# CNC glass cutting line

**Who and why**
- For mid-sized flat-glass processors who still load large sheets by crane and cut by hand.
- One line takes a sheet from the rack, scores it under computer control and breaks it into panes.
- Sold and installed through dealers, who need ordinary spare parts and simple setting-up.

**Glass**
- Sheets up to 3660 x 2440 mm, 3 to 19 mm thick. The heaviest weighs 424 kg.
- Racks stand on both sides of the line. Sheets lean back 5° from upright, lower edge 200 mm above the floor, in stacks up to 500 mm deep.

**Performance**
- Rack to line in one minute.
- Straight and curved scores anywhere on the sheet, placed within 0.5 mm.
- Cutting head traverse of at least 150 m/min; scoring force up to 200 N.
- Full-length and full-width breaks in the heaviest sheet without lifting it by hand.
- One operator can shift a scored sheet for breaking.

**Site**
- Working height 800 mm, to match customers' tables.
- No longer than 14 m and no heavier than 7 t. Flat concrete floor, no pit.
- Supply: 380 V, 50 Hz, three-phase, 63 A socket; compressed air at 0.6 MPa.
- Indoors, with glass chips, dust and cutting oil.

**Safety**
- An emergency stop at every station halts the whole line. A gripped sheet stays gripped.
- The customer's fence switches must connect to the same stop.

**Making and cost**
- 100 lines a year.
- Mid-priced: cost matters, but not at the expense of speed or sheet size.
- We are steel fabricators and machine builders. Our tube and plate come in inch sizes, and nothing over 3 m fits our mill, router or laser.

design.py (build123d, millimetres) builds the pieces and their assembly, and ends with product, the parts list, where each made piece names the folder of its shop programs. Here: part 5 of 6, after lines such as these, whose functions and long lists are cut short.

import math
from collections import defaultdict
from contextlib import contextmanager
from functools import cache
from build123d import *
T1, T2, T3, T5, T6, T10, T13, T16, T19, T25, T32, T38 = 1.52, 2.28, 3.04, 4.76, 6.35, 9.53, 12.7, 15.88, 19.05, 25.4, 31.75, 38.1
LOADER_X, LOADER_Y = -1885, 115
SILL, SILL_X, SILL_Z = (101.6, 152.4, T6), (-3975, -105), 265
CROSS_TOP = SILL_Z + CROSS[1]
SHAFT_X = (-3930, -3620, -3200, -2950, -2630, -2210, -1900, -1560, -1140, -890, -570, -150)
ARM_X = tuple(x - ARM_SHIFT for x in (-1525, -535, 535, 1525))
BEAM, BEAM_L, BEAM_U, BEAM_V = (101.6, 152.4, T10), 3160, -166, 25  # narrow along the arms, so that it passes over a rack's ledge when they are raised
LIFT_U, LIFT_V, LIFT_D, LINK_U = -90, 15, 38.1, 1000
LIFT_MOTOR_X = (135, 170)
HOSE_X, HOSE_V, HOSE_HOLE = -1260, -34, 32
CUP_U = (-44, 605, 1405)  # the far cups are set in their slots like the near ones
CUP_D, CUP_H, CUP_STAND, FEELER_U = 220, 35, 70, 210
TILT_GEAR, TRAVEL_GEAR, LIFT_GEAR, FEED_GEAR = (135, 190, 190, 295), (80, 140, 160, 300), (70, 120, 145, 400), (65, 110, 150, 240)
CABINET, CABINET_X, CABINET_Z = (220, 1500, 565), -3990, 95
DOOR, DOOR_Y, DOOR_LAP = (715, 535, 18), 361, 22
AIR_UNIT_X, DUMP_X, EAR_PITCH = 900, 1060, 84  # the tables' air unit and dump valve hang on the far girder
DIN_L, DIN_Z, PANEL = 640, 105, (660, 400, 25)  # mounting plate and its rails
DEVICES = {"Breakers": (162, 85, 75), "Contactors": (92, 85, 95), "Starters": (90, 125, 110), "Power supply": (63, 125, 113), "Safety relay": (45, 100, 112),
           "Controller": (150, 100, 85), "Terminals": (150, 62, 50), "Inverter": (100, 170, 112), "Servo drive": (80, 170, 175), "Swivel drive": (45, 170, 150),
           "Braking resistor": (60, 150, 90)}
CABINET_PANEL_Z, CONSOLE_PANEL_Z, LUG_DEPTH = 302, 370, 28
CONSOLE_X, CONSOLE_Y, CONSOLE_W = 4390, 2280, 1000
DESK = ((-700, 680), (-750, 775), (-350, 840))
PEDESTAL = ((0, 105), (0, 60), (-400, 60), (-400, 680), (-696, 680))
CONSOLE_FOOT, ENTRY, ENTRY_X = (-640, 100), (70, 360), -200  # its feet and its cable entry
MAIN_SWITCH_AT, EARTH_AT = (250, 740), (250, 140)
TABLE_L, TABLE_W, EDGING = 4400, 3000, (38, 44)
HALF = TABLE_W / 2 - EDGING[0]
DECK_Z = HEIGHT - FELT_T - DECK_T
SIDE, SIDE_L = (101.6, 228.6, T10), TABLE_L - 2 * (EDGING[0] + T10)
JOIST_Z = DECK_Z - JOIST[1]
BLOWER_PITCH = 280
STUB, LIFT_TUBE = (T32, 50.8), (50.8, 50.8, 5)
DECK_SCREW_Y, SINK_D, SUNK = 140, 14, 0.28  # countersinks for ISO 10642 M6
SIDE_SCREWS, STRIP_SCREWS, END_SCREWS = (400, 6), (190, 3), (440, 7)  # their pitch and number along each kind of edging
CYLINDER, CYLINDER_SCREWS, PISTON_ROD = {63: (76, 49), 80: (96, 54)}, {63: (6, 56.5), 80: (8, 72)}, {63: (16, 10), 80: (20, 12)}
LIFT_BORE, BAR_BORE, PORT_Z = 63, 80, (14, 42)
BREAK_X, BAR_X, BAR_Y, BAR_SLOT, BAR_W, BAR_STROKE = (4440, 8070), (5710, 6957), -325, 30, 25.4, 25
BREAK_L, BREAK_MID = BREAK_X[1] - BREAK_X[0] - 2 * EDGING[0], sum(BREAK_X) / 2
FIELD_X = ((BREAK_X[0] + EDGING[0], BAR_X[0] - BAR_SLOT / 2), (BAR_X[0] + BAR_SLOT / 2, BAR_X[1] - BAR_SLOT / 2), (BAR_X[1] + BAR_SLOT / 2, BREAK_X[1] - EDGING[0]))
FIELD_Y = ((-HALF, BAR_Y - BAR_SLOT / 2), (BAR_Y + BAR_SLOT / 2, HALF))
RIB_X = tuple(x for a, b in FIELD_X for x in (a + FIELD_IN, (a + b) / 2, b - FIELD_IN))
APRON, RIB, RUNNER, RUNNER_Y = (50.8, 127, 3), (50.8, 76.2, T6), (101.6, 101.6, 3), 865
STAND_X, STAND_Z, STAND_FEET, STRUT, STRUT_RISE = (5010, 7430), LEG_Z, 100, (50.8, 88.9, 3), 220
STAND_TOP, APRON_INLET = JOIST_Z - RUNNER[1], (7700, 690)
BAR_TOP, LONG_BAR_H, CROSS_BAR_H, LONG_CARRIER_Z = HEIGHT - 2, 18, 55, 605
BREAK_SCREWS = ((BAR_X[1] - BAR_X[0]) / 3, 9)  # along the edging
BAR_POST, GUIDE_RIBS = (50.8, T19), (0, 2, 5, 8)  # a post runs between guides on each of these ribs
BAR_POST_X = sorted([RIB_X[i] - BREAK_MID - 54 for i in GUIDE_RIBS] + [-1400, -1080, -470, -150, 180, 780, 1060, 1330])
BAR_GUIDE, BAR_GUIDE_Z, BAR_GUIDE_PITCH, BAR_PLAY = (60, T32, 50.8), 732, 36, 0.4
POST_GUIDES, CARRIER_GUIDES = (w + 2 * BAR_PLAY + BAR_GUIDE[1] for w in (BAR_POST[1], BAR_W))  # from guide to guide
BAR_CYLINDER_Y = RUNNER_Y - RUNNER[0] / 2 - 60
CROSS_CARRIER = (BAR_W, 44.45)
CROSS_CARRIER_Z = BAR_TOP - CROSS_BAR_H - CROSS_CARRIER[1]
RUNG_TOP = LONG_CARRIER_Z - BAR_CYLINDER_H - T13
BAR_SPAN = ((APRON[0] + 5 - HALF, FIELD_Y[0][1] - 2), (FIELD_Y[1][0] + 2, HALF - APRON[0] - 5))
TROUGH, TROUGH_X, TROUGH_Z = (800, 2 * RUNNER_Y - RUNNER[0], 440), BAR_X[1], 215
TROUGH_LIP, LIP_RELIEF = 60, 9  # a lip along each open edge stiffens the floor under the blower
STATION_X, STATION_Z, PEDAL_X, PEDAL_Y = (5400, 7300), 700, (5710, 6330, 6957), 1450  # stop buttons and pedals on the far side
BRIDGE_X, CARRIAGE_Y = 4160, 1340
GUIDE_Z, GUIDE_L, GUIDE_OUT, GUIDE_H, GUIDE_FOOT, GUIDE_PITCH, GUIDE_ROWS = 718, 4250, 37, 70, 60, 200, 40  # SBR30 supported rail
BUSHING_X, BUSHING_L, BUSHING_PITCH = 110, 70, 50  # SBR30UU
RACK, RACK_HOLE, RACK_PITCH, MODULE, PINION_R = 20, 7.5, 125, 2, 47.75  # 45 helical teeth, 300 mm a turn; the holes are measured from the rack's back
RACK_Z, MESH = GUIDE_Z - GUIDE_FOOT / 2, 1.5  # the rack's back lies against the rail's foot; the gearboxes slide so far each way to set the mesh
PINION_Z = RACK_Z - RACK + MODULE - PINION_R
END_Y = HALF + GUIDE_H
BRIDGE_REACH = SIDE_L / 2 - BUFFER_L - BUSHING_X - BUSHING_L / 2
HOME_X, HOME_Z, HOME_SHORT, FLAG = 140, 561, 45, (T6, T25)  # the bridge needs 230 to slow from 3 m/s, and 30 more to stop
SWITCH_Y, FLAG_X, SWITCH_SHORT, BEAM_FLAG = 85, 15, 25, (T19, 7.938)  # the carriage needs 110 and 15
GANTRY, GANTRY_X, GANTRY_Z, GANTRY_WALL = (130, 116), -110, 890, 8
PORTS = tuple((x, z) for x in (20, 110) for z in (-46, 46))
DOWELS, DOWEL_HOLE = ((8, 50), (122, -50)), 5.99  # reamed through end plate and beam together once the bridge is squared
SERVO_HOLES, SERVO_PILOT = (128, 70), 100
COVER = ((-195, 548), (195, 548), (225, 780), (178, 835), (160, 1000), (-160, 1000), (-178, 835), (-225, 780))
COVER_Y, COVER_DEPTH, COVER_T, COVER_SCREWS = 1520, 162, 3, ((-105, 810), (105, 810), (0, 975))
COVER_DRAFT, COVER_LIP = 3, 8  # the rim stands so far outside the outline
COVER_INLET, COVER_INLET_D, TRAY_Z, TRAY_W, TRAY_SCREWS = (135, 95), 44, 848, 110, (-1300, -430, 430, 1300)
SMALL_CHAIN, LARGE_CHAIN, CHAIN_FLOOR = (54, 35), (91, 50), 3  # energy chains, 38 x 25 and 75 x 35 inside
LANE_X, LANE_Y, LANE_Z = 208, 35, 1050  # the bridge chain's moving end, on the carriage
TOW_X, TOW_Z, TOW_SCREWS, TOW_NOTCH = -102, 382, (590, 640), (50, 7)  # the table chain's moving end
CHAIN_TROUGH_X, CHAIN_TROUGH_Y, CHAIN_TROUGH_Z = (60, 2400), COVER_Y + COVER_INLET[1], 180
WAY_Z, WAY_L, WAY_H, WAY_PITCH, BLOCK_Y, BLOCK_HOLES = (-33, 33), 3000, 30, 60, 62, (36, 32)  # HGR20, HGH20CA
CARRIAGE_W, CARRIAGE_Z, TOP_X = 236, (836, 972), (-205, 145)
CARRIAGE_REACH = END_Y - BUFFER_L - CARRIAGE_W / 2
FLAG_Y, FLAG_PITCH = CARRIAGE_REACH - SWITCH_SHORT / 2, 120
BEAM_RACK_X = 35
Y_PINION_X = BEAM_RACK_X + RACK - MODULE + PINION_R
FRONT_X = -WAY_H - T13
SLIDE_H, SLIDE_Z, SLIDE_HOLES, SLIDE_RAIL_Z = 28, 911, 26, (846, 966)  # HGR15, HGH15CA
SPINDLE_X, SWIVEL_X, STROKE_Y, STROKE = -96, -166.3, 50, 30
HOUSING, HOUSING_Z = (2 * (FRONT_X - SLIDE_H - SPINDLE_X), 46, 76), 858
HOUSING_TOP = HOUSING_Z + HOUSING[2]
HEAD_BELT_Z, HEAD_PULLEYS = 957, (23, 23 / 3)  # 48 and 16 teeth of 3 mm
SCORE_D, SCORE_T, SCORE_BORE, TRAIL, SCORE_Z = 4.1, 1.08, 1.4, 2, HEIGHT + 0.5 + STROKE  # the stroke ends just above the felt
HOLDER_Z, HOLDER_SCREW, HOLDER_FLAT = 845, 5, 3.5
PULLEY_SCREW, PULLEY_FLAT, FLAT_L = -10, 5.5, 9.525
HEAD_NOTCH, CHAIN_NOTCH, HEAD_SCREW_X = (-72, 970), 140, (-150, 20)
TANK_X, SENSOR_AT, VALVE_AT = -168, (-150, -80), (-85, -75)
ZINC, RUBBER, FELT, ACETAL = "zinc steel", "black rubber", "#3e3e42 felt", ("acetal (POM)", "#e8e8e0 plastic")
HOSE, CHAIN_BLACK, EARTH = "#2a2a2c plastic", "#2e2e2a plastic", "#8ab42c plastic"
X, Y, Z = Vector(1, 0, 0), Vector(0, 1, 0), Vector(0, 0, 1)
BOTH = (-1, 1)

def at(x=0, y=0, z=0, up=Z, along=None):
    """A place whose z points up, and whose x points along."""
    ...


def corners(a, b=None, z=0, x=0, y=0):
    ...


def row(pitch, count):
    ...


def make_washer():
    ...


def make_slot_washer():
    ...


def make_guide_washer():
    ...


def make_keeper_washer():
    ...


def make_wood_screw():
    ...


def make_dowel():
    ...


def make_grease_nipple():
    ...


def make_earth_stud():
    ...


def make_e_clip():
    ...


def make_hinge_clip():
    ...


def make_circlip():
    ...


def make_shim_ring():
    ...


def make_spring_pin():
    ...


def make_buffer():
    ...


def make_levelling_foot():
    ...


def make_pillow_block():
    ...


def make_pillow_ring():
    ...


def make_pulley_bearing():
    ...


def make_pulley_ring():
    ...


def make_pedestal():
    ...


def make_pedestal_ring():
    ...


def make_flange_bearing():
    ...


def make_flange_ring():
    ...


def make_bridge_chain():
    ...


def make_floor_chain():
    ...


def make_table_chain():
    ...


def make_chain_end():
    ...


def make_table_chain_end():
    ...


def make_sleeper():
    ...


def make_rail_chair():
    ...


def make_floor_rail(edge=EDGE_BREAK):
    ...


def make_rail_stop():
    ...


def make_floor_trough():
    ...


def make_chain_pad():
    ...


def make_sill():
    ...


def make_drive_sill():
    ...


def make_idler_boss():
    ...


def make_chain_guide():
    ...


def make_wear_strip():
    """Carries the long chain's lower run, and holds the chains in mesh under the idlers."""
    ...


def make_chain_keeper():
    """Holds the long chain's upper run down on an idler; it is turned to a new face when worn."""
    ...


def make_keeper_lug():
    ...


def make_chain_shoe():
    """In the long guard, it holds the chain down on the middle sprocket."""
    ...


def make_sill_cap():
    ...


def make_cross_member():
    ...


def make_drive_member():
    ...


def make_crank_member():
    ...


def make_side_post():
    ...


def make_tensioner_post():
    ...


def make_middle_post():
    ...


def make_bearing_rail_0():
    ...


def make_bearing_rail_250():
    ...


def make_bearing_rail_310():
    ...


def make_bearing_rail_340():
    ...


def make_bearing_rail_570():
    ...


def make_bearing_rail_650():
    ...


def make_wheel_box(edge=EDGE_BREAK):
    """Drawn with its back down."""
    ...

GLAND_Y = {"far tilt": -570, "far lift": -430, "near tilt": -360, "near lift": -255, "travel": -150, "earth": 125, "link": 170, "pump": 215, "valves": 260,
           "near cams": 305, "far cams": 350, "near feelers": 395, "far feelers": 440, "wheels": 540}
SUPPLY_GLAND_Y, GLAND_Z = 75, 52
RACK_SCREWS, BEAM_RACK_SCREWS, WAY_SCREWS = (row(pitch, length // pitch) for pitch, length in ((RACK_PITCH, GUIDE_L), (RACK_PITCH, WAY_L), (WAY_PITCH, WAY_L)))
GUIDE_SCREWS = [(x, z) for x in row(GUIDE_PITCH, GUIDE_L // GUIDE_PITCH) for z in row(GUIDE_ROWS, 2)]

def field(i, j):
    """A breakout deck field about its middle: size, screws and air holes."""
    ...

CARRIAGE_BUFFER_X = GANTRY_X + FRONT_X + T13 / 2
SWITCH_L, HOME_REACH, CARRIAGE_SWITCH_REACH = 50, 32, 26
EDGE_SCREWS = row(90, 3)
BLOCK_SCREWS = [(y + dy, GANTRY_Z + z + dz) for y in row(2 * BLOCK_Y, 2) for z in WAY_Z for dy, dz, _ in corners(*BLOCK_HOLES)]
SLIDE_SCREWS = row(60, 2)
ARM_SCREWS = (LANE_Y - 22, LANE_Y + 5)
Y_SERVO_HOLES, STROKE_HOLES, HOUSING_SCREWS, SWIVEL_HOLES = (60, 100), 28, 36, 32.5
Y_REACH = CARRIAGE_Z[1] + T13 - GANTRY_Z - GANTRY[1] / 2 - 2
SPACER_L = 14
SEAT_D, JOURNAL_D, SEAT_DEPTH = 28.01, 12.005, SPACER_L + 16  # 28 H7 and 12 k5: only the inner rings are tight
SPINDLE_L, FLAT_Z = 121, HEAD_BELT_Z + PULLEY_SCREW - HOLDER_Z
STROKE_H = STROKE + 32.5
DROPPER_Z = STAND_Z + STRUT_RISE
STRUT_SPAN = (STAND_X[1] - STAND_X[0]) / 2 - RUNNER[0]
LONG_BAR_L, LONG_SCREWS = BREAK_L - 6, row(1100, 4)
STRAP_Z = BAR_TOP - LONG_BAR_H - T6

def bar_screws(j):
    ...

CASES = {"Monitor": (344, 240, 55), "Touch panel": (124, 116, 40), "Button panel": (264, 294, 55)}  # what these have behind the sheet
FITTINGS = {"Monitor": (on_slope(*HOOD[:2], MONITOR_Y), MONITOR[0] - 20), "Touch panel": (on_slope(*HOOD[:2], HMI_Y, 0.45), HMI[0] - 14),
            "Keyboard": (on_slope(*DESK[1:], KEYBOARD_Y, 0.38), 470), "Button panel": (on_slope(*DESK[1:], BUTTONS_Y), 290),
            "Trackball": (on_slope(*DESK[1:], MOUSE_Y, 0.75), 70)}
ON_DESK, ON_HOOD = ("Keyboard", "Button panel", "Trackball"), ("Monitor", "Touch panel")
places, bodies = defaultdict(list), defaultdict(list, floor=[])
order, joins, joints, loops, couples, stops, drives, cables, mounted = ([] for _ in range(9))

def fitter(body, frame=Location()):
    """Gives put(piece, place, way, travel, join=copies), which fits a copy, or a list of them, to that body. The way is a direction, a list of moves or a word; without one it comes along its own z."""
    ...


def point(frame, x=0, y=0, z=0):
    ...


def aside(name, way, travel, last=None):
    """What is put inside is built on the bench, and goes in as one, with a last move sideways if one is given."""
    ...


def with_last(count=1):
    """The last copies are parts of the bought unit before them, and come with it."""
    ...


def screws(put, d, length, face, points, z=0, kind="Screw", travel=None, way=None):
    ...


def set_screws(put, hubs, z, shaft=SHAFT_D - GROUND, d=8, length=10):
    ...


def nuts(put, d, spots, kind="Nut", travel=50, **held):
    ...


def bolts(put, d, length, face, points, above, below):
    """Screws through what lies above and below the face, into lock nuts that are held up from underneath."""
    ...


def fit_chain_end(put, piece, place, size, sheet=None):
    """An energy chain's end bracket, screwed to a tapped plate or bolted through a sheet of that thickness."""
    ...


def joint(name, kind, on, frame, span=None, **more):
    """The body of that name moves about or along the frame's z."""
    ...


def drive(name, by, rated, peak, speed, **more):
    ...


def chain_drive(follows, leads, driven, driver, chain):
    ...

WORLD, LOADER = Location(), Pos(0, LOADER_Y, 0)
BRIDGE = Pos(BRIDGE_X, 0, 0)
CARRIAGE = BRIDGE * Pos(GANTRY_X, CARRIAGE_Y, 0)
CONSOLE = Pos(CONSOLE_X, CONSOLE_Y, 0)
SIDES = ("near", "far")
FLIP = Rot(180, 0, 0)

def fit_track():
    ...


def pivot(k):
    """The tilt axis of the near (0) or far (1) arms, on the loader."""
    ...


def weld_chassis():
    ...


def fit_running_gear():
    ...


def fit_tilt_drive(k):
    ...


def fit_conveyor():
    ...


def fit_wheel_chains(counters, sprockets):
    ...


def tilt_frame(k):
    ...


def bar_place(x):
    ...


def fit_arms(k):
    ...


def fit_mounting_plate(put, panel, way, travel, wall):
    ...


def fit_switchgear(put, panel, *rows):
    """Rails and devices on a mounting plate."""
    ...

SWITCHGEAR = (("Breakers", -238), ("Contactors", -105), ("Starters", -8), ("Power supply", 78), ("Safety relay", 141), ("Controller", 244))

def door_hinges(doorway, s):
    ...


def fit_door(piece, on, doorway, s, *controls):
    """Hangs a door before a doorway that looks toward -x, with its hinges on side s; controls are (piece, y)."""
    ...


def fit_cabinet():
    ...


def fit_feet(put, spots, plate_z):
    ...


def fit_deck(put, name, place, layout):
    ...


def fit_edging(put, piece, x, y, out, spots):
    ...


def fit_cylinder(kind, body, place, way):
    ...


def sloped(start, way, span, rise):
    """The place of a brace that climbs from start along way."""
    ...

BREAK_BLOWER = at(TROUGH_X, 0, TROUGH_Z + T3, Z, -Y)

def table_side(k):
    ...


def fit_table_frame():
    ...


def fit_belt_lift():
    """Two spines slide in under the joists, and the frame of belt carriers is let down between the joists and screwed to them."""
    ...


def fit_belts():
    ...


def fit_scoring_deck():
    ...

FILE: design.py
def fit_bridge():
    fixed, put = fitter("floor"), fitter("bridge", BRIDGE)
    span = [TABLE_L / 2 + s * BRIDGE_REACH - BRIDGE_X for s in BOTH]
    joint("bridge", "slide", "floor", BRIDGE * at(0, 0, GUIDE_Z, X), span)
    for k, s in enumerate(BOTH):
        wall = table_side(k) * at(0, -HALF, 0, -Y)
        buffers = [fixed("Buffer", at(TABLE_L / 2 + e * SIDE_L / 2, s * (HALF + GUIDE_OUT), GUIDE_Z, X * -e)) for e in BOTH]
        fixed("Rail shim", [wall * Pos(0, 0, -T1), wall * Rot(0, 180, 0)], Y * s)
        fixed("Table rack", wall * Pos(0, RACK_Z - RACK_HOLE, 0))
        screws(fixed, 6, 25, wall, [(x, RACK_Z - RACK_HOLE) for x in RACK_SCREWS], RACK - 8)
        fixed("Round rail", wall * Pos(0, GUIDE_Z, 0))
        blocks = put("Ball bushing", [at(x, s * HALF, GUIDE_Z, Y * s) for x in row(2 * BUSHING_X, 2)])
        with_last()
        screws(fixed, 6, 20, wall, [(x, GUIDE_Z + z) for x, z in GUIDE_SCREWS], 7)
        put("End plate", at(0, s * (END_Y + T16 / 2) + T16 / 2, 0, -Y), Y * s)
        outer = lambda x, z: at(x, s * (END_Y + T16), z, Y * s, X * -s)
        for x in row(2 * BUSHING_X, 2):
            screws(put, 8, 30, outer(x, GUIDE_Z), corners(BUSHING_PITCH))
        buffer = put("Buffer", at(CARRIAGE_BUFFER_X, s * END_Y, GANTRY_Z, Y * -s))
        stops.append({"joint": "carriage", "at": s * CARRIAGE_REACH - CARRIAGE_Y, "between": ["Front plate-1", buffer]})
        put("Home switch", [outer(x, HOME_Z) for x in row(2 * HOME_X, 2)])
        stops.extend({"joint": "bridge", "at": end, "between": list(pair)} for end, pair in zip(span, zip(blocks, buffers)))
    put("Tow arm", at(TOW_X), -Z)
    screws(put, 6, 25, at(TOW_X, END_Y + T16, 0, Y, -X), [(0, z) for z in TOW_SCREWS])
    fit_chain_end(put, "Table chain end", at(TOW_X, CHAIN_TROUGH_Y, TOW_Z), LARGE_CHAIN)
    on_beam, riding = fitter("bridge", BRIDGE * Pos(GANTRY_X, 0, GANTRY_Z)), fitter("carriage", CARRIAGE)
    with aside("beam set", Z, 300):
        beam = on_beam("Bridge beam")
        for z in WAY_Z:
            on_beam("Beam rail", at(0, 0, z, -X))
            screws(on_beam, 5, 20, at(0, 0, z, -X), [(y, 0) for y in WAY_SCREWS], 9)
            for y in row(2 * BLOCK_Y, 2):
                riding("Beam block", at(0, y, GANTRY_Z + z, -X), Y, 350)
        on_beam("Chain tray", at(GANTRY[0]), X)
        screws(on_beam, 5, 10, at(GANTRY[0], up=X), [(y, 0) for y in TRAY_SCREWS], T1)
        fit_chain_end(on_beam, "Bridge chain", at(LANE_X, LANE_Y, TRAY_Z - GANTRY_Z + T1, Z, Y), SMALL_CHAIN, T1)
        for flag in (at(FLAG_X, s * FLAG_Y, GANTRY[1] / 2, Z, Y) for s in BOTH):
            on_beam("Beam flag", flag)
            screws(on_beam, 6, 16, flag, [(y, 0) for y in row(FLAG_PITCH, 2)], BEAM_FLAG[1] - SUNK, "Sunk screw")
        top = at(BEAM_RACK_X + RACK_HOLE, 0, GANTRY[1] / 2, Z, Y)
        on_beam("Beam rack", top)
        screws(on_beam, 6, 20, top, [(y, 0) for y in BEAM_RACK_SCREWS], RACK - 8)
    for k, s in enumerate(BOTH):
        screws(on_beam, 8, 35, at(0, s * (END_Y + T16), 0, Y * s), PORTS)
        on_beam("Dowel", [at(x, s * (END_Y + T16 - 30), z, Y * s) for x, z in DOWELS], travel=45, press=[beam, f"End plate-{k + 1}"])
    for k, s in enumerate(BOTH):
        name, face = f"{SIDES[k]} pinion", at(0, s * (END_Y + T16), PINION_Z, Y * s, X * -s)
        turning = fitter(name, BRIDGE)
        with aside(f"{SIDES[k]} servo set", Y * s, 150):
            unit = [put("Bridge servo", face), turning("Bridge servo shaft", face)]
            with_last()
            gear = turning("Bridge pinion", face * Pos(0, 0, 1 - T16 - GUIDE_H), Y * -s, clamp=unit[1])
        screws(put, 8, 25, face, corners(*SERVO_HOLES), 10)
        joint(name, "hinge", "bridge", BRIDGE * at(0, s * HALF, PINION_Z, -Y))
        couples.append({"follows": name, "drive": "bridge", "ratio": math.degrees(1 / PINION_R), "between": [gear, f"Table rack-{k + 1}"], "unit": True})
        if s < 0:
            drive("bridge", unit, 750, 2250, 3000, brake=True)
        rim = at(0, s * COVER_Y, 0, Y * s, X * -s)
        put("Cover pillar", [rim * Pos(*p, END_Y + T16 - COVER_Y) for p in COVER_SCREWS])
        cover = put("End cover", rim, travel=200)
        put("Washer", [rim * Pos(*p, COVER_DEPTH) for p in COVER_SCREWS])
        screws(put, 6, 12, rim, COVER_SCREWS, COVER_DEPTH + 1.6)
    underside = COVER[0][1] - COVER_LIP + COVER_INLET[1] * math.tan(math.radians(COVER_DRAFT))
    put("Grommet", at(COVER_INLET[0], CHAIN_TROUGH_Y, underside, -Z.rotate(Axis.X, COVER_DRAFT)), travel=30, snap=cover)


def fit_head():
    """The stroke slide with its swivel spindle."""
    put, turning, rotor = (fitter(body, CARRIAGE) for body in ("stroke", "swivel", "swivel rotor"))
    axis, motor = lambda z: at(SPINDLE_X, 0, z), at(SWIVEL_X, 0, HOUSING_TOP, -Z)
    wheel = at(SPINDLE_X + TRAIL, 0, SCORE_Z + SCORE_D / 2, Y)
    housing = put("Spindle housing", axis(HOUSING_Z), -X)
    screws(put, 4, 55, at(SPINDLE_X - HOUSING[0] / 2, 0, SLIDE_Z, -X), corners(SLIDE_HOLES))
    with aside("spindle set", -Z, 150):
        spindle = turning("Spindle", axis(HOLDER_Z))
        for z in (0, SEAT_DEPTH - 8):
            if z:
                put("Outer spacer", axis(HOUSING_Z + z - SPACER_L))
            put("Bearing outer ring", axis(HOUSING_Z + z))
            turning("Bearing inner ring", axis(HOUSING_Z + z), press=spindle)
            with_last()
            turning("Spindle sleeve" if z else "Bearing spacer", axis(HOUSING_Z + z + 8))
    put("Bearing keeper", axis(HOUSING_Z - T3), -Z)
    screws(put, 4, 10, axis(HOUSING_Z) * FLIP, corners(HOUSING_SCREWS - 4)[1:3], T3)
    put("Swivel plate", axis(HOUSING_TOP))
    screws(put, 4, 12, axis(HOUSING_TOP), [(x, 0) for x in row(HOUSING_SCREWS, 2)], T6)
    unit = [put("Swivel servo", motor), rotor("Swivel servo shaft", motor)]
    with_last()
    screws(put, 4, 10, motor, corners(SWIVEL_HOLES)[1:3], 5)
    small = rotor("Motor pulley", at(SWIVEL_X, 0, HEAD_BELT_Z))
    set_screws(rotor, [at(SWIVEL_X, 0, HEAD_BELT_Z)], 0, 8, 3, 3)
    large = turning("Spindle pulley", axis(HEAD_BELT_Z))
    set_screws(turning, [axis(HEAD_BELT_Z)], PULLEY_SCREW, 2 * PULLEY_FLAT, 4, 5)
    belt = put("Swivel belt", axis(HEAD_BELT_Z), "wound")  # an endless belt, walked on over the large pulley's plain rim
    holder = turning("Wheel holder", axis(HOLDER_Z), -Z)
    set_screws(turning, [axis(HOLDER_Z)], HOLDER_SCREW, 2 * HOLDER_FLAT, 4, 5)
    fitter("scoring wheel", CARRIAGE)("Scoring wheel", wheel, -Z, 20)
    turning("Wheel axle", wheel, travel=20, press=holder)
    joint("stroke", "slide", "carriage", CARRIAGE * axis(SLIDE_Z), [-STROKE, 0])
    joint("swivel", "hinge", "stroke", CARRIAGE * axis(HOUSING_Z), [-180, 180])
    joint("swivel rotor", "hinge", "stroke", CARRIAGE * at(*motor.position))
    joint("scoring wheel", "hinge", "swivel", CARRIAGE * wheel)
    chain_drive("swivel rotor", "swivel", small, large, belt)
    drive("swivel", unit, 0.9, 2.7, 1800)


def fit_carriage():
    put, turning = fitter("carriage", CARRIAGE), fitter("carriage pinion", CARRIAGE)
    joint("carriage", "slide", "bridge", CARRIAGE * at(0, 0, GANTRY_Z, Y), [s * CARRIAGE_REACH - CARRIAGE_Y for s in BOTH])
    front, top = at(FRONT_X, 0, 0, -X, -Y), at(0, 0, CARRIAGE_Z[1] + T13)
    rail, face = at(FRONT_X, 0, sum(SLIDE_RAIL_Z) / 2, -X, Z), top * Pos(Y_PINION_X, 0, 0)
    sliding = fitter("stroke", CARRIAGE)
    put("Front plate", at(FRONT_X, up=X), -X)
    screws(put, 5, 18, front, BLOCK_SCREWS)
    put("Slide rail", rail)
    screws(put, 4, 20, rail, [(z, 0) for z in SLIDE_SCREWS], 9.7)
    with aside("head", Z, 200):
        sliding("Slide block", at(FRONT_X, 0, SLIDE_Z, -X, Z))
        fit_head()
    with aside("carriage drive", Z, 200):
        put("Top plate", at(0, 0, CARRIAGE_Z[1]))
        unit = [put("Carriage servo", face), turning("Carriage servo shaft", face)]
        with_last()
        screws(put, 6, 20, face, corners(*Y_SERVO_HOLES), 10)
        gear = turning("Carriage pinion", face * Pos(0, 0, -Y_REACH), -Z, clamp=unit[1])
    screws(put, 6, 25, top, [(FRONT_X + T13 / 2, y) for y in EDGE_SCREWS])
    joint("carriage pinion", "hinge", "carriage", CARRIAGE * face)
    couples.append({"follows": "carriage pinion", "drive": "carriage", "ratio": math.degrees(1 / PINION_R), "between": [gear, "Beam rack-1"], "unit": True})
    drive("carriage", unit, 235, 700, 3000, brake=True)
    face = top * Pos(SPINDLE_X, STROKE_Y, 0)
    drive("stroke", [put("Head cylinder", face), sliding("Head rod", face)], 250, 250, 150)  # 295 N at 0.6 MPa, less the spring and the valve's drop
    with_last()
    screws(put, 5, 70, face, corners(STROKE_HOLES)[::3], STROKE_H)
    screws(sliding, 6, 16, at(SPINDLE_X, STROKE_Y, HOUSING_TOP, -Z), [(0, 0)])
    fitter("swivel", CARRIAGE)("Rotary union", at(SPINDLE_X, 0, HOLDER_Z + SPINDLE_L))
    put("Carriage switch", [top * Pos(FLAG_X, y, 0) for y in row(2 * SWITCH_Y, 2)])
    with aside("chain arm set", X, 100):
        put("Chain arm")
        fit_chain_end(put, "Chain end", at(LANE_X, LANE_Y, LANE_Z, Z, Y), SMALL_CHAIN, T3)
    screws(put, 5, 12, at(TOP_X[1], 0, CARRIAGE_Z[1] + T13 / 2, X), [(y, 0) for y in ARM_SCREWS], T3)
    put("Oil tank", top * Pos(TANK_X, 0, 0))
    put("Laser sensor", top * Pos(*SENSOR_AT, 0))
    put("Force valve", top * Pos(*VALVE_AT, 0))
    screws(put, 4, 12, top * Pos(*VALVE_AT, 0), [(x, 0) for x in row(56, 2)], 4)
    with aside("head cover set", Z, 450):
        hood = put("Head cover")
        for s in BOTH:
            put("Head cheek", at(0, s * (CARRIAGE_W + T1) / 2 + T1 / 2, 0, -Y), Y * s, weld=hood)
    for s in BOTH:
        screws(put, 5, 10, at(0, s * (CARRIAGE_W / 2 + T1), CARRIAGE_Z[1] + T13 / 2, Y * s), [(x, 0) for x in HEAD_SCREW_X])


def fit_bar_guides(seats):
    put = fitter("floor")
    put("Bar guide", seats, Z)
    for seat in seats:
        put("Guide washer", [seat * Pos(x, 0, BAR_GUIDE[2]) for x in row(BAR_GUIDE_PITCH, 2)], travel=75)
        screws(put, 6, 60, seat, [(x, 0) for x in row(BAR_GUIDE_PITCH, 2)], BAR_GUIDE[2] + 1.6)


def fit_breakout():
    put = fitter("floor")
    with aside("breakout frame", Z, 300):
        stands, runners = {}, {}
        for s in BOTH:
            y = s * RUNNER_Y
            runners[s] = put("Runner", at(BREAK_MID, y, JOIST_Z - RUNNER[1] / 2))
            dropper = put("Dropper", at(sum(STAND_X) / 2, y, (STAND_TOP + DROPPER_Z) / 2), -Z, weld=runners[s])
            put("Bar cylinder pad", [at(x, s * BAR_CYLINDER_Y, STAND_TOP - T13, Z, X * s) for x in BAR_X], -Z, weld=runners[s])
            for x, way in zip(STAND_X, (X, -X)):
                stands[x, s] = put("Stand", at(x, y, (STAND_Z + STAND_TOP) / 2), -Z, weld=runners[s])
                start = (x + way.X * RUNNER[0] / 2, y, STAND_Z + STRUT[1] / 2 + 20)
                put("Strut", sloped(start, way, STRUT_SPAN, STRUT_RISE), Y * s, weld=[stands[x, s], dropper])
                put("Stand plate", at(x, y, STAND_Z - T25), -Z, weld=stands[x, s])
        for x in STAND_X:
            rung = put("Rung", at(x, 0, RUNG_TOP - RUNNER[1] / 2), X, weld=[stands[x, s] for s in BOTH])
            put("Bar cylinder pad", at(x, BAR_Y, RUNG_TOP), weld=rung)
        put("Blower trough", at(TROUGH_X, 0, TROUGH_Z), [Z * -90, X * -30, Z * -410], weld=runners.values())
        ribs = [put("Guide rib" if i in GUIDE_RIBS else "Rib", at(x, 0, DECK_Z - RIB[1] / 2), weld=runners.values()) for i, x in enumerate(RIB_X)]
        for s, piece in zip(BOTH, ("Apron", "Far apron")):
            centre = Vector(BREAK_MID, s * (HALF - APRON[0] / 2), DECK_Z - APRON[1] / 2)
            beam = put(piece, at(*centre), Y * s, weld=ribs)
            for e in BOTH:
                put("Apron cap", at(*(centre + X * e * (BREAK_L / 2 - T3)), X * e), weld=beam)
        put("Spigot", at(APRON_INLET[0], HALF - APRON[0], APRON_INLET[1], -Y), weld=beam)
        put("Earth stud", at(STAND_X[0] - RUNNER[0] / 2, RUNNER_Y, EARTH_AT[1], -X), weld=stands[STAND_X[0], 1])
        fit_feet(put, [(x, s * RUNNER_Y + y) for x, s in stands for y in row(2 * STAND_FEET, 2)], STAND_Z - T25)
    put("Blower", BREAK_BLOWER, [Z * (TROUGH_LIP + 5), X * -700])
    bolts(put, 8, 20, BREAK_BLOWER, [(x, 0) for x in row(BLOWER_PITCH, 2)], 6, T3)
    across = [(f"cross bar {n}", [(x, y, STAND_TOP) for y in row(2 * BAR_CYLINDER_Y, 2)]) for n, x in enumerate(BAR_X, 1)]
    for name, spots in (*across, ("long bar", [(x, BAR_Y, RUNG_TOP + T13) for x in STAND_X])):
        rising, units = fitter(name), [fit_cylinder("Bar", name, at(*p), -X if name == "long bar" else Z) for p in spots]
        middle = (Vector(spots[0]) + Vector(spots[1])) / 2
        joint(name, "slide", "floor", at(*middle), [0, BAR_STROKE])
        drive(name, units[0], 5700, 5700, 60)
        if name == "long bar":
            top = LONG_CARRIER_Z + LIFT_TUBE[1]
            rising("Long carrier", at(BREAK_MID, BAR_Y, top - LIFT_TUBE[1] / 2), X, 3700)
            screws(rising, 12, 20, at(), spots, LONG_CARRIER_Z + LIFT_TUBE[2], travel=200)
            fit_bar_guides([at(RIB_X[i] - RIB[0] / 2, BAR_Y + y, BAR_GUIDE_Z, -X, Z) for i in GUIDE_RIBS for y in row(POST_GUIDES, 2)])
            with aside("bar comb", Z, 200):  # let down between ribs and guides, and screwed to the carrier from below
                strap = rising("Bar strap", at(BREAK_MID, BAR_Y, STRAP_Z))
                rising("Bar post", [at(BREAK_MID + x, BAR_Y, top) for x in BAR_POST_X], -Z, weld=strap)
            screws(rising, 10, 20, at(BREAK_MID, BAR_Y, top, -Z), [(x, 0) for x in BAR_POST_X], LIFT_TUBE[2], travel=100)
            rising("Long bar", at(BREAK_MID, BAR_Y, STRAP_Z + T6))
            screws(rising, 6, 25, at(BREAK_MID, BAR_Y), [(x, 0) for x in LONG_SCREWS], BAR_TOP - SUNK, "Sunk screw")
            continue
        rising("Cross carrier", at(middle.X, 0, CROSS_CARRIER_Z + CROSS_CARRIER[1] / 2))
        screws(rising, 12, 60, at(), spots, CROSS_CARRIER_Z + CROSS_CARRIER[1])
        fit_bar_guides([at(x, y, JOIST_Z, Z, Y) for x, y, _ in corners(CARRIER_GUIDES, 2 * RUNNER_Y, x=middle.X)])
        for j, piece in enumerate(("Near bar", "Far bar")):
            place = at(middle.X, sum(BAR_SPAN[j]) / 2, BAR_TOP - CROSS_BAR_H, Z, Y)
            rising(piece, place)
            screws(rising, 6, 65, place, [(y, 0) for y in bar_screws(j)], CROSS_BAR_H - SUNK, "Sunk screw")
    for i in range(3):
        for j in range(2):
            fit_deck(put, ("Near", "Far")[j] + " end" * (i == 2), at(sum(FIELD_X[i]) / 2, sum(FIELD_Y[j]) / 2, DECK_Z), field(i, j))
    for j, s in enumerate(BOTH):
        fit_edging(put, "End edging", BREAK_X[j] - s * EDGING[0], 0, X * s, END_SCREWS)
        fit_edging(put, "Breakout edging", BREAK_MID, s * HALF, Y * s, BREAK_SCREWS)
    for face in (at(x, HALF, STATION_Z, Y, -X) for x in STATION_X):
        put("Stop station", face)
        screws(put, 5, 10, face, [(x, 0) for x in row(EAR_PITCH, 2)], 4)


def fit_console():
    put = fitter("floor", CONSOLE)
    panel = at(PEDESTAL[2][0] + T2 + PANEL[2], 0, CONSOLE_PANEL_Z, -X, -Y)
    feet = put("Console foot", [at(sum(CONSOLE_FOOT) / 2, y) for y in row(CONSOLE_W, 2)])
    side, skins = put("Console side", at(0, CONSOLE_W / 2, 0, -Y), Z, weld=feet[1]), []
    for name, carried in (("pedestal", ()), ("desk", ON_DESK), ("hood", ON_HOOD)):
        with aside(f"console {name} set", -Y, 60):
            skins.append(put(f"Console {name}", weld=side))
            nuts(put, 4, [FITTINGS[n][0] * FLIP * Pos(x, 0, T2) for n in carried for x in row(FITTINGS[n][1], 2)], "Clinch nut", 30, press=skins[-1])
    fit_mounting_plate(put, panel, X, 400, skins[0])
    put("Earth stud", at(ENTRY_X / 2, EARTH_AT[0], PEDESTAL[1][1] + T2), weld=skins[0])
    put("Console side", at(0, T2 - CONSOLE_W / 2, 0, -Y), Z, 1200, weld=[feet[0], *skins])
    back, doorway = put("Console back", at(up=X), weld=skins[::2]), at(T2, 0, CONSOLE_PANEL_Z, Z, -X)
    put("Hinge post", door_hinges(doorway, 1), X, weld=back)
    put("Supply switch", at(T2, *MAIN_SWITCH_AT, X), snap=back)  # held by its ring nut
    put("Cable entry", at(ENTRY_X, 0, PEDESTAL[1][1] + T2), snap=skins[0])
    mounted.extend(feet)
    fit_switchgear(put, panel, SWITCHGEAR, [("Terminals", -240), ("Inverter", -105), *[("Servo drive", x) for x in (0, 100, 200)], ("Swivel drive", 285)])
    for name, (place, pitch) in FITTINGS.items():
        put(name, place)
        screws(put, 4, 12, place, [(x, 0) for x in row(pitch, 2)], 6)
    fit_door("Console door", "floor", CONSOLE * doorway, 1)
    put("Mains plug", at(450, -175, 50, X), Z)
    put("Air plug", at(450, -600, 13, X), Z)


# ---------------------------------------------------------------- cables and hoses

FLOOR_LANES, FLOOR_CHAIN_Y = (3700, 3660, 3620), 660
CONSOLE_HINGE_Y = CONSOLE_Y - DOOR[0] / 2 + 60  # where leads cross to the console's door


def leg(body, frame, *points):
    return [(body, Vector(point(frame, *p))) for p in points]


def cable(d, *legs, finish=RUBBER):
    """Straight runs between the corners, each rounded to a little over three diameters."""
    spots = sum(legs, [])
    runs = [b - a for (_, a), (_, b) in zip(spots, spots[1:])]
    through = [(*spots[0], runs[0])]
    for (body, spot), before, after in zip(spots[1:], runs, runs[1:]):
        reach = min(3.3 * d * max(math.tan(math.radians(before.get_angle(after)) / 2), 0.5), 0.49 * before.length, 0.49 * after.length)
        through += [(body, spot - before.normalized() * reach, before), (body, spot + after.normalized() * reach, after)]
    through.append((*spots[-1], runs[-1]))
    cables.append({"d": d, "finish": finish, "through": [[body, list(spot), list(run.normalized())] for body, spot, run in through]})


def socket(piece, n, frame, x=0, y=0, z=0):
    """A point of that copy, seen from the frame."""
    return Vector(point(frame.inverse() * places[piece][n - 1], x, y, z))


def terminal(piece, n, size, side, frame=LOADER):
    half, depth, d, length = size
    return socket(piece, n, frame, half + 0.49 * length, side * 0.25 * d, depth / 2 + 0.53 * d)


def spot_on(copy, x=0, y=0, z=0):
    piece, n = copy.rsplit("-", 1)
    return socket(piece, int(n), WORLD, x, y, z)


def lug(device, side, dx=0):
    """A terminal in a rail device's upper or lower row."""
    return spot_on(device, dx, side * DEVICES[device.split("-")[0]][1] / 2, LUG_DEPTH)


def to_duct(device, dx=0):
    """From a device's terminal to the wiring duct between the two rails."""
    z = CONSOLE_PANEL_Z if spot_on(device).X > 0 else CABINET_Z + CABINET_PANEL_Z
    start = lug(device, 1 if spot_on(device).Z < z else -1, dx)
    return [start, Vector(start.X, start.Y, z)]


def from_console(dy, z, x, device="Terminals-1"):
    """From a device's lower terminals down through the console's floor, and along x."""
    start, y = lug(device, -1, dy / 5), CONSOLE_Y + dy
    return leg("floor", WORLD, start, (start.X, start.Y, 120), (CONSOLE_X + ENTRY_X, y, 120), (CONSOLE_X + ENTRY_X, y, z), (x, y, z))


def wire_panels():
    """Each line runs from device to device; 380 V in 7 mm, the stop circuit in 5 mm, 24 V and signals in 4 mm."""
    drivers = ["Inverter-1", "Servo drive-1", "Servo drive-2", "Servo drive-3", "Swivel drive-1"], [f"Inverter-{n}" for n in (5, 2, 3, 4)]
    lines = [("floor", 7, ["Terminals-1", "Breakers-1", "Contactors-1", *drivers[0]]),
             ("floor", 7, ["Contactors-1", "Starters-1", "Terminals-1"]),
             ("floor", 4, ["Breakers-1", "Power supply-1", "Controller-1", *drivers[0][::-1], "Terminals-1", "Starters-1"]),
             ("floor", 4, ["Power supply-1", "Safety relay-1", "Contactors-1"]),
             ("floor", 5, ["Terminals-1", "Safety relay-1", *drivers[0][::-1]]),
             ("travel", 5, ["Terminals-2", "Safety relay-2", *drivers[1], "Starters-2", "Starters-3"]),
             ("travel", 7, ["Inverter-3", "Braking resistor-1"]),
             ("travel", 7, ["Inverter-4", "Braking resistor-2"]),
             ("travel", 7, ["Breakers-3", "Contactors-2", "Breakers-2", *drivers[1][::-1]]),
             ("travel", 7, ["Contactors-2", "Starters-2", "Starters-3"]),
             ("travel", 7, ["Breakers-3", "Starters-4", "Terminals-2"]),
             ("travel", 4, ["Breakers-3", "Power supply-2", "Controller-2", "Terminals-2", *drivers[1], "Starters-3", "Starters-2", "Starters-4"]),
             ("travel", 4, ["Power supply-2", "Safety relay-2", "Contactors-2"])]
    for body, d, devices in lines:
        for a, b in zip(devices, devices[1:]):
            cable(d, leg(body, WORLD, *to_duct(a, 22 - 2 * d), *to_duct(b, 2 * d - 22)[::-1]))
    for d, device, copy, depth, s in ((9, "Terminals-3", "Main switch-1", 60, -1), (9, "Breakers-3", "Main switch-1", 60, -1), (4, "Power supply-2", "Filter fan-2", 55, -1),
                                      (4, "Power supply-2", "Filter fan-3", 55, 1), (4, "Safety relay-2", "Stop button-1", 55, 1),
                                      (4, "Controller-2", "Pilot lamp-1", 45, 1), (4, "Controller-2", "Pilot lamp-2", 45, 1)):
        end, duct, hinge_y = spot_on(copy, 5 if "Terminals" in device else -5, 0, -depth), to_duct(device), LOADER_Y + s * (DOOR_Y + DOOR[0] / 2 - 60)
        cable(d, leg("travel", WORLD, *duct, (duct[1].X, hinge_y, duct[1].Z), (CABINET_X - 150, hinge_y, duct[1].Z - 70)),
              leg("lamp door" if s > 0 else "switch door", WORLD, (CABINET_X - 200, hinge_y - s * 50, duct[1].Z), end + Vector(30, s * 90), end + X * 30, end))
    end, start = spot_on("Signal tower-1", z=-14), lug("Controller-2", 1)
    cable(4, leg("travel", WORLD, start, start + Z * 50, (end.X, end.Y, start.Z + 50), end))
    for n, name in enumerate(FITTINGS):
        for device in ["Controller-1"] + ["Safety relay-1"] * (name == "Button panel"):
            start, depth = lug(device, 1, 8 * n - 16), CASES[name][2] if name in CASES else 0
            cable(5, leg("floor", WORLD, start, (start.X, start.Y, DESK[0][1] + 25), spot_on(f"{name}-1", z=-depth - 40), spot_on(f"{name}-1", z=-depth)))
    duct = to_duct("Power supply-1")
    cable(4, leg("floor", WORLD, *duct, (duct[1].X, CONSOLE_HINGE_Y, CONSOLE_PANEL_Z), (CONSOLE_X - 90, CONSOLE_HINGE_Y, CONSOLE_PANEL_Z)),
          leg("console door", WORLD, (CONSOLE_X - 20, CONSOLE_HINGE_Y + 50, CONSOLE_PANEL_Z), spot_on("Filter fan-1", z=-85), spot_on("Filter fan-1", z=-55)))
    for device, side in (("Terminals-1", -1), ("Breakers-1", 1)):
        duct, end = to_duct(device, 45 * side), spot_on("Supply switch-1", 6 * side, 0, -60)
        cable(11, leg("floor", WORLD, *duct, (end.X - 90, duct[1].Y, duct[1].Z), end - X * 90, end))
    plug, start = spot_on("Mains plug-1"), lug("Terminals-1", -1, -55)
    cable(20, leg("floor", WORLD, start, start - Z * 100, (CONSOLE_X - 215, plug.Y + 15, 134), (CONSOLE_X - 215, plug.Y + 15, 11), plug - Vector(200, 0, 39), plug - X * 80, plug))

def lay_loader_cables():
    chassis = lambda *points: leg("travel", LOADER, *points)
    low, high, inside = CABINET_Z + GLAND_Z, CROSS_TOP + 18, CABINET_X - T1 - PANEL[2] - LUG_DEPTH
    under = SILL_Z - 16

    def from_cabinet(y, device):
        """From a device's terminals down to the gland at y."""
        if "Starters" in device:
            return leg("travel", WORLD, *to_duct(device)) + chassis((inside, y, CABINET_Z + CABINET_PANEL_Z), (inside, y, low))
        start = lug(device, -1) - Y * LOADER_Y
        return chassis((inside, start.Y + 0.4 * (y - start.Y), start.Z), (inside, y, low))

    def trunk(y, lane, device):
        """Out of the cabinet, under the first cross members and up into a lane along the near sill."""
        riser = SHAFT_X[1] + 60 + 6 * lane
        return from_cabinet(y, device) + chassis((SHAFT_X[0], y, low), (SHAFT_X[0] + 90, y, under), (riser, lane_y(lane), under), (riser, lane_y(lane), high))

    lane_y = lambda lane: -735 + 18 * lane
    end = terminal("Travel gearmotor", 1, TRAVEL_GEAR, -1)
    cable(12, trunk(GLAND_Y["travel"], 5, "Inverter-2"), chassis((end.X, lane_y(5), high), (end.X, end.Y, high), end))
    end = terminal("Feed gearmotor", 2, FEED_GEAR, -1)
    cable(10, from_cabinet(GLAND_Y["wheels"], "Inverter-5"), chassis((end.X - 130, end.Y, low), end - X * 50, end))
    for k, side in enumerate(SIDES):
        tilt, frame, s = f"{side} tilt", tilt_frame(k), 1 - 2 * k
        end = terminal("Tilt gearmotor", k + 1, TILT_GEAR, -s)
        cable(12, trunk(GLAND_Y[tilt], 6 - 2 * k, f"Inverter-{3 + k}"), chassis((end.X + 6, lane_y(6 - 2 * k), high), (end.X + 6, end.Y, high), end))

        def to_pivot(x, lane, on, z=0):
            """From a lane over the sill, then along the tilt axis, where the cable only twists."""
            across = LOADER_X + s * x
            return (chassis((across, lane_y(lane), high), *[(across, 610, high)] * k, (across, 610 if k else lane_y(lane), 448 + z), (across, -s * 880, 448 + z))
                    + leg("travel", LOADER * pivot(k), (on, 0, z)))

        x = LIFT_MOTOR_X[k] + 84
        cable(9, trunk(GLAND_Y[f"{side} lift"], k, f"Starters-{2 + k}"), to_pivot(x + 21, k, x + 70), leg(tilt, frame, (x, 0, 0), (x, 124, LIFT_V)))
        cable(6, trunk(GLAND_Y[f"{side} cams"], k + 0.5, "Terminals-2"), to_pivot(x + 21, k + 0.5, x + 70, 14), leg(tilt, frame, (x, 0, 14), (x, 124, LIFT_V + 14)))
        valve = socket("Valve block", 1, LOADER, 75, 15 * s, 25)
        duct = BEAM_U - BEAM[0] / 2
        cable(12, chassis(valve, valve + X * (190 + 20 * k), (valve.X + 190 + 20 * k, lane_y(2 + k), high)), to_pivot(HOSE_X - 105, 2 + k, HOSE_X - 105),
              leg(tilt, frame, (HOSE_X - 6, 0, 0), (HOSE_X - 6, -70, HOSE_V), (HOSE_X - 6, duct, HOSE_V)), finish=HOSE)
        cable(12, leg(tilt, frame, (ARM_X[0], duct, HOSE_V), (ARM_X[-1], duct, HOSE_V)), finish=HOSE)
        cable(6, trunk(GLAND_Y[f"{side} feelers"], 7, "Terminals-2"), to_pivot(HOSE_X - 105, 7, HOSE_X - 105, 14),
              leg(tilt, frame, (HOSE_X + 8, 0, 0), (HOSE_X + 8, -70, HOSE_V), (HOSE_X + 8, duct + 20, HOSE_V), (ARM_X[2] + 9, duct + 20, HOSE_V)))
        for n, x in enumerate(ARM_X, 1):
            on_bar = lambda *points: leg(f"{side} bar {n}", frame * bar_place(x), *points)
            up_arm = lambda dx, start: leg(tilt, frame, (x + dx, start, HOSE_V), (x + dx, -20, HOSE_V), (x + dx, 150, 10), (x + dx, LINK_U - 45, LIFT_V))
            knee = LINK_U - LIFT_U - 45
            cable(8, up_arm(0, duct), on_bar((0, knee, -20)), finish=HOSE)
            cable(8, on_bar((0, CUP_U[0], -19), (0, CUP_U[2], -19)), finish=HOSE)
            if n in (2, 3):
                cable(4, up_arm(9, duct + 20), on_bar((16, knee, -5), (16, FEELER_U + 40, -5), (7, FEELER_U + 7, -5)))
    for piece, y, spot in (("Vacuum pump", GLAND_Y["pump"], (0, 150, 100)), ("Valve block", GLAND_Y["valves"], (0, 18, 100))):
        end = socket(piece, 1, LOADER, *spot)
        gap = end.Y + (45 if "pump" in piece else 100)
        cable(8, from_cabinet(y, "Terminals-2"), chassis((end.X, y, low), (end.X, gap, low), (end.X, gap, end.Z), end))
    cable(16, leg("travel", WORLD, spot_on("Vacuum pump-1", 0, 125, 200), spot_on("Vacuum tank-1", 0, -80, 200)), finish=HOSE)
    cable(16, leg("travel", WORLD, spot_on("Vacuum tank-1", -40, -69, 40), spot_on("Valve block-1", -40, 35, 40)), finish=HOSE)
    outlet, end = spot_on("Air unit-2", 70, -38, 32), spot_on("Valve block-1", -75, 0, 45)  # blow-off air
    cable(8, leg("travel", WORLD, outlet, outlet + X * 75, (outlet.X + 75, end.Y, end.Z), end), finish=HOSE)
    x = SHAFT_X[5] - 200

    def floor_chain(dy, off=0):
        """From the console along the floor, through the energy chain between the rails, and up into the chassis."""
        lane, y = SHAFT_X[5] + off, FLOOR_CHAIN_Y + off
        return (from_console(dy, 14, FLOOR_LANES[0] + off) + leg("floor", WORLD, (FLOOR_LANES[0] + off, y, 14), (lane, y, 28), (lane, -35, 28))
                + chassis((lane, -150, 238), (lane, 640, 238), (x, 640 + off, 238), (x, 640 + off, 400)))

    def to_cabinet(y, device):
        return (chassis((x - 100, 90, high), (SHAFT_X[3] + 10, 75, high + 40), (SHAFT_X[2] + 60, 75, high + 40), (SHAFT_X[1] + 110, 75, high), (SHAFT_X[1] + 110, y, low))
                + from_cabinet(y, device)[::-1])

    cable(24, floor_chain(-130), finish=CHAIN_BLACK)
    cable(16, chassis((x, 640, 400)), to_cabinet(SUPPLY_GLAND_Y, "Terminals-3"))
    cable(10, floor_chain(-45, 13), to_cabinet(GLAND_Y["link"], "Terminals-2"))  # both stop channels, and the bus between the controllers
    inlet, drop = socket("Air unit", 2, LOADER, 50, -14, 32), SHAFT_X[1] + 135
    cable(8, chassis((x, 640, 400), (x - 120, 110, high), (SHAFT_X[3] + 10, 95, high + 40), (SHAFT_X[2] + 60, 95, high + 40), (drop, 95, high), (drop, 95, low + 45),
                     (CABINET_X + 10, inlet.Y + 90, low + 45), (CABINET_X + 10, inlet.Y + 90, inlet.Z + 55), (CABINET_X + 10, inlet.Y, inlet.Z + 55), inlet + Z * 55, inlet), finish=HOSE)
    stud = socket("Earth stud", 5, LOADER, 7, 0, 2)
    cable(6, from_cabinet(GLAND_Y["earth"], "Terminals-3"), chassis((stud.X + 70, GLAND_Y["earth"], low), (stud.X + 70, stud.Y, low), stud + X * 70, stud), finish=EARTH)


def lay_table_cables():
    floor = lambda *points: leg("floor", WORLD, *points)
    bridge = lambda *points: leg("bridge", BRIDGE, *points)
    carriage = lambda *points: leg("carriage", CARRIAGE, *points)
    x, y, lower, upper = COVER_INLET[0], CHAIN_TROUGH_Y, CHAIN_TROUGH_Z + 28, TOW_Z + 26  # energy chain beside the table
    cable(26, from_console(150, 14, FLOOR_LANES[2], "Servo drive-3"), floor((FLOOR_LANES[2], y, 14), (2750, y, 14), (2500, y, lower), (1900, y, lower)),
          bridge((-400, y, upper), (x, y, upper), (x, y, 860)), finish=CHAIN_BLACK)
    for device in ("Servo drive-1", "Servo drive-2", "Swivel drive-1", "Terminals-1"):
        cable(10, from_console(150, 40, 0, device)[:-1])
    lane, z, hub = GANTRY_X + LANE_X, TRAY_Z + 22, (LANE_X, LANE_Y, LANE_Z + 20)  # energy chain along the bridge
    cable(28, bridge((x, y, z), (x, END_Y - 20, z), (lane, END_Y - 170, z), (lane, -110, z), (lane, -110, hub[2])), carriage(hub), finish=CHAIN_BLACK)
    for d, up, dx in ((10, 235, 0), (7, 270, 14)):
        port = PINION_Z + up
        cable(d, bridge((x, y, port), (67, y, port)))
        cable(d, bridge((x, y, port + 30), (x, END_Y - 40, port + 30), (45 + dx, END_Y - 200, z), (45 + dx, 200 - END_Y, z), (x, 40 - END_Y, port + 30), (x, -y, port), (67, -y, port)))
    wall, across = END_Y + T16, [(x, 40 - END_Y, z), (34, 200 - END_Y, z), (34, END_Y - 200, z), (x, END_Y - 40, z), (x, y, z)]
    for s in BOTH:
        for switch in row(2 * HOME_X, 2):
            lead = [(switch, s * (wall + out), height) for out, height in ((SWITCH_L - HOME_REACH, HOME_Z), (45, HOME_Z), (5, 775))]
            cable(4, bridge(*lead, (x, s * (wall + 5), 775), (x, s * y, z - 26), *across * (s < 0)))
    top = CARRIAGE_Z[1] + T13

    def from_chain(y, x, *points):
        """Out of the chain's end, and forward beside the servo as far as x."""
        return carriage(hub, (LANE_X, y, hub[2]), (x, y, hub[2]), *points)

    for d, up in ((9, 160), (6, 195)):
        cable(d, from_chain(108, Y_PINION_X, (Y_PINION_X, 108, top + up), (Y_PINION_X, 58, top + up)))
    for dx, up, finish in ((-20, 55, RUBBER), (-10, 25, HOSE)):
        cable(6, from_chain(94, dx, (dx, VALVE_AT[1], top + up), (VALVE_AT[0] + 21, VALVE_AT[1], top + up)), finish=finish)
    cable(5, from_chain(100, 0, (0, -106, 1050), (SENSOR_AT[0] + 30, -106, 1050), (*SENSOR_AT, 1050), (*SENSOR_AT, top + 20)))
    for switch in row(2 * SWITCH_Y, 2):
        cable(4, from_chain(70, FLAG_X + 30, (FLAG_X, switch, hub[2]), (FLAG_X, switch, top + SWITCH_L - CARRIAGE_SWITCH_REACH)))
    cable(4, carriage((VALVE_AT[0], VALVE_AT[1] + 20, top + 50), (SPINDLE_X + 10, STROKE_Y - 20, top + 50)), finish=HOSE)
    cable(4, carriage((VALVE_AT[0] - 12, VALVE_AT[1] + 20, top + 68), (TANK_X + 24, -24, top + 80)), finish=HOSE)
    cable(4, carriage((TANK_X + 34, 0, top + 12), (TANK_X + 50, 0, top + 60), (SPINDLE_X, 0, top + 60)), leg("stroke", CARRIAGE, (SPINDLE_X, 0, HOLDER_Z + SPINDLE_L + 26)), finish=HOSE)
    cable(7, from_chain(82, SWIVEL_X, (SWIVEL_X, 75, 950)), leg("stroke", CARRIAGE, (SWIVEL_X, 75, HOUSING_TOP - 61), (SWIVEL_X, 28, HOUSING_TOP - 61)))
    end = terminal("Feed gearmotor", 1, FEED_GEAR, 1, Location())
    cable(10, from_console(-105, 6, 4520, "Inverter-1"), floor((4520, end.Y, 6), (end.X, end.Y, 6)), leg("belt lift", WORLD, end))
    for n, x in ((1, 3500), (2, 6500)):
        end = spot_on(f"Blower-{n}", 0, -140, 175)
        lead = [(x, 300, 7), (end.X - 70, 300, 7), (end.X - 70, 300, 260), (end.X - 45, 0, end.Z - 40)] if n == 1 else [(x, 0, 7), (x, 0, end.Z)]
        cable(12, from_console(-105 + 22 * n, 7, x), floor(*lead, end))
    end, inlet = spot_on("Blower-1", -200, 185, 295), spot_on("Spigot-1", 0, 0, 50)
    cable(50, floor(end, end + Y * 200, (inlet.X, 800, 170), (inlet.X, inlet.Y, 170), inlet), finish=HOSE)
    end, inlet = spot_on("Blower-2", -200, 185, 295), spot_on("Spigot-2", 0, 0, 50)
    cable(50, floor(end, end + Y * 300, (inlet.X, 620, end.Z), (inlet.X, 1000, end.Z), inlet - Y * 160, inlet), finish=HOSE)
    cable(12, floor(spot_on("Air unit-1", -70, -38, 32), spot_on("Dump valve-1", 33, -38, 32)), finish=HOSE)
    end = spot_on("Dump valve-1", 0, 10, 62)
    cable(6, from_console(-12, 7, end.X), floor((end.X, end.Y + 50, 7), end + Y * 50, end))
    for n, x in enumerate(STATION_X):
        end = spot_on(f"Stop station-{n + 1}", 0, -34, 26)
        cable(7, from_console(65 * n, 12, x), floor((x, end.Y, 12), end))
    main, outlet = 700, spot_on("Dump valve-1", -33, -38, 32)  # compressed air and the valves' leads run side by side under the tables
    feeds = floor(outlet, outlet + X * 90, (outlet.X + 90, outlet.Y, 7), (outlet.X + 90, main, 7)), from_console(-30, 7, FLOOR_LANES[1]) + floor((FLOOR_LANES[1], main + 14, 7))
    for feed, d, finish, z in zip(feeds, (8, 4), (HOSE, RUBBER), PORT_Z):
        tee = feed[-1][1]
        cable(d + 4, feed, finish=finish)
        for place, bore in [(place, bore) for kind, bore in (("Lift", LIFT_BORE), ("Bar", BAR_BORE)) for place in places[f"{kind} cylinder"]]:
            port = Vector(point(place, CYLINDER[bore][0] / 2 + 14, 0, z))
            x = TROUGH_X + 600 if abs(port.X - TROUGH_X) < 100 else port.X + 100
            cable(d, floor(port, (x, port.Y, port.Z), (x, port.Y, 420), (x, tee.Y, 340), (x, tee.Y, 7), tee), finish=finish)
    plug, inlet, tee = spot_on("Air plug-1"), spot_on("Air unit-1", 70, -38, 32), feeds[0][-1][1]
    cable(12, floor(plug, plug - X * 80, (CONSOLE_X, plug.Y, 7), (inlet.X - 90, plug.Y, 7), (inlet.X - 90, inlet.Y, 7), inlet - X * 90, inlet), finish=HOSE)
    for chain_y in (FLOOR_CHAIN_Y, y):  # air goes on through both energy chains
        cable(8, floor(tee, (tee.X + 60, chain_y, 14)), finish=HOSE)
    for n, x in enumerate(PEDAL_X):
        cable(7, from_console(20 + 15 * n, 12, x - 130), floor((x - 130, PEDAL_Y - 80, 12), (x - 75, PEDAL_Y - 80, 12)))


def lay_earth_wires():
    """Each frame, case and door has its own stud; the motors are earthed through their cables."""
    floor = lambda *points: leg("floor", WORLD, *points)
    for n, x in ((1, FLOOR_LANES[0] + 25), (2, CONSOLE_X + CONSOLE_FOOT[1] + 50)):
        stud = spot_on(f"Earth stud-{n}", z=16)
        cable(6, from_console(75 + 10 * n, 4, x), floor((x, stud.Y + 200, 4), (stud.X + 50 * (3 - 2 * n), stud.Y, 4), stud + X * 50 * (3 - 2 * n), stud), finish=EARTH)
    for body, device, n in (("floor", "Terminals-1", 3), ("travel", "Terminals-3", 6)):
        start = lug(device, -1, 30 + 6 * n)
        cable(5, leg(body, WORLD, start, start - Z * 90, *[spot_on(f"Earth stud-{n}", z=z) for z in (55, 16)]), finish=EARTH)
    start, end = spot_on("Earth stud-3", z=16), spot_on("Earth stud-4", z=16)
    cable(4, floor(start, start + Z * 70, (start.X, CONSOLE_HINGE_Y, start.Z + 90)), leg("console door", WORLD, end - X * 40, end), finish=EARTH)
    for n, s, leaf in ((7, -1, "switch door"), (8, 1, "lamp door")):
        start, end, hinge_y = spot_on("Earth stud-6", z=16), spot_on(f"Earth stud-{n}", z=16), LOADER_Y + s * (DOOR_Y + DOOR[0] / 2 - 45)
        cable(4, leg("travel", WORLD, start, start + Vector(-30, 0, 30), (start.X - 40, hinge_y, start.Z + 30)), leg(leaf, WORLD, end + X * 40, end), finish=EARTH)


def fit_line():
    fit_table_frame()
    fit_belt_lift()
    fit_belts()
    fit_scoring_deck()
    fit_bridge()
    fit_carriage()
    with aside("breakout table", X, 300):
        fit_breakout()
    fitter("floor")("Pedal", [at(x, PEDAL_Y) for x in PEDAL_X], Y, 500)
    fit_console()
    fit_track()
    with aside("chassis", Z, 400):
        weld_chassis()
        fit_running_gear()
    fit_cabinet()
    for k in (0, 1):
        fit_tilt_drive(k)
    wheels = fit_conveyor()
    for k in (1, 0):
        fit_arms(k)
    fit_wheel_chains(*wheels)
    wire_panels()
    lay_loader_cables()
    lay_table_cables()
    lay_earth_wires()


if __name__ == "__main__":
    fit_line()
    assembly = Compound(children=[
        *[place * make_washer() for place in places["Washer"]],  # Washer
        *[place * make_slot_washer() for place in places["Slot washer"]],  # Slot washer
        *[place * make_guide_washer() for place in places["Guide washer"]],  # Guide washer
        *[place * make_keeper_washer() for place in places["Keeper washer"]],  # Keeper washer
        *[place * make_wood_screw() for place in places["Wood screw"]],  # Wood screw
        *[place * make_dowel() for place in places["Dowel"]],  # Dowel
        *[place * make_grease_nipple() for place in places["Grease nipple"]],  # Grease nipple
        *[place * make_earth_stud() for place in places["Earth stud"]],  # Earth stud
        *[place * make_e_clip() for place in places["E-clip"]],  # E-clip
        *[place * make_hinge_clip() for place in places["Hinge clip"]],  # Hinge clip
        *[place * make_circlip() for place in places["Circlip"]],  # Circlip
        *[place * make_shim_ring() for place in places["Shim ring"]],  # Shim ring
        *[place * make_spring_pin() for place in places["Spring pin"]],  # Spring pin
        *[place * make_buffer() for place in places["Buffer"]],  # Buffer
        *[place * make_levelling_foot() for place in places["Levelling foot"]],  # Levelling foot
        *[place * make_pillow_block() for place in places["Pillow block"]],  # Pillow block
        *[place * make_pillow_ring() for place in places["Pillow ring"]],  # Pillow ring
        *[place * make_pulley_bearing() for place in places["Pulley bearing"]],  # Pulley bearing
        *[place * make_pulley_ring() for place in places["Pulley ring"]],  # Pulley ring
        *[place * make_pedestal() for place in places["Pedestal"]],  # Pedestal
        *[place * make_pedestal_ring() for place in places["Pedestal ring"]],  # Pedestal ring
        *[place * make_flange_bearing() for place in places["Flange bearing"]],  # Flange bearing
        *[place * make_flange_ring() for place in places["Flange ring"]],  # Flange ring
        *[place * make_bridge_chain() for place in places["Bridge chain"]],  # Bridge chain
        *[place * make_floor_chain() for place in places["Floor chain"]],  # Floor chain
        *[place * make_table_chain() for place in places["Table chain"]],  # Table chain
        *[place * make_chain_end() for place in places["Chain end"]],  # Chain end
        *[place * make_table_chain_end() for place in places["Table chain end"]],  # Table chain end
        *[place * make_sleeper() for place in places["Sleeper"]],  # Sleeper
        *[place * make_rail_chair() for place in places["Rail chair"]],  # Rail chair
        *[place * make_floor_rail() for place in places["Floor rail"]],  # Floor rail
        *[place * make_rail_stop() for place in places["Rail stop"]],  # Rail stop
        *[place * make_floor_trough() for place in places["Floor trough"]],  # Floor trough
        *[place * make_chain_pad() for place in places["Chain pad"]],  # Chain pad
        *[place * make_sill() for place in places["Sill"]],  # Sill
        *[place * make_drive_sill() for place in places["Drive sill"]],  # Drive sill
        *[place * make_idler_boss() for place in places["Idler boss"]],  # Idler boss
        *[place * make_chain_guide() for place in places["Chain guide"]],  # Chain guide
        *[place * make_wear_strip() for place in places["Wear strip"]],  # Wear strip
        *[place * make_chain_keeper() for place in places["Chain keeper"]],  # Chain keeper
        *[place * make_keeper_lug() for place in places["Keeper lug"]],  # Keeper lug
        *[place * make_chain_shoe() for place in places["Chain shoe"]],  # Chain shoe
        *[place * make_sill_cap() for place in places["Sill cap"]],  # Sill cap
        *[place * make_cross_member() for place in places["Cross member"]],  # Cross member
        *[place * make_drive_member() for place in places["Drive member"]],  # Drive member
        *[place * make_crank_member() for place in places["Crank member"]],  # Crank member
        *[place * make_side_post() for place in places["Side post"]],  # Side post
        *[place * make_tensioner_post() for place in places["Tensioner post"]],  # Tensioner post
        *[place * make_middle_post() for place in places["Middle post"]],  # Middle post
        *[place * make_bearing_rail_0() for place in places["Bearing rail 0"]],  # Bearing rail 0
        *[place * make_bearing_rail_250() for place in places["Bearing rail 250"]],  # Bearing rail 250
        *[place * make_bearing_rail_310() for place in places["Bearing rail 310"]],  # Bearing rail 310
        *[place * make_bearing_rail_340() for place in places["Bearing rail 340"]],  # Bearing rail 340
        *[place * make_bearing_rail_570() for place in places["Bearing rail 570"]],  # Bearing rail 570
        *[place * make_bearing_rail_650() for place in places["Bearing rail 650"]],  # Bearing rail 650
        *[place * make_wheel_box() for place in places["Wheel box"]],  # Wheel box
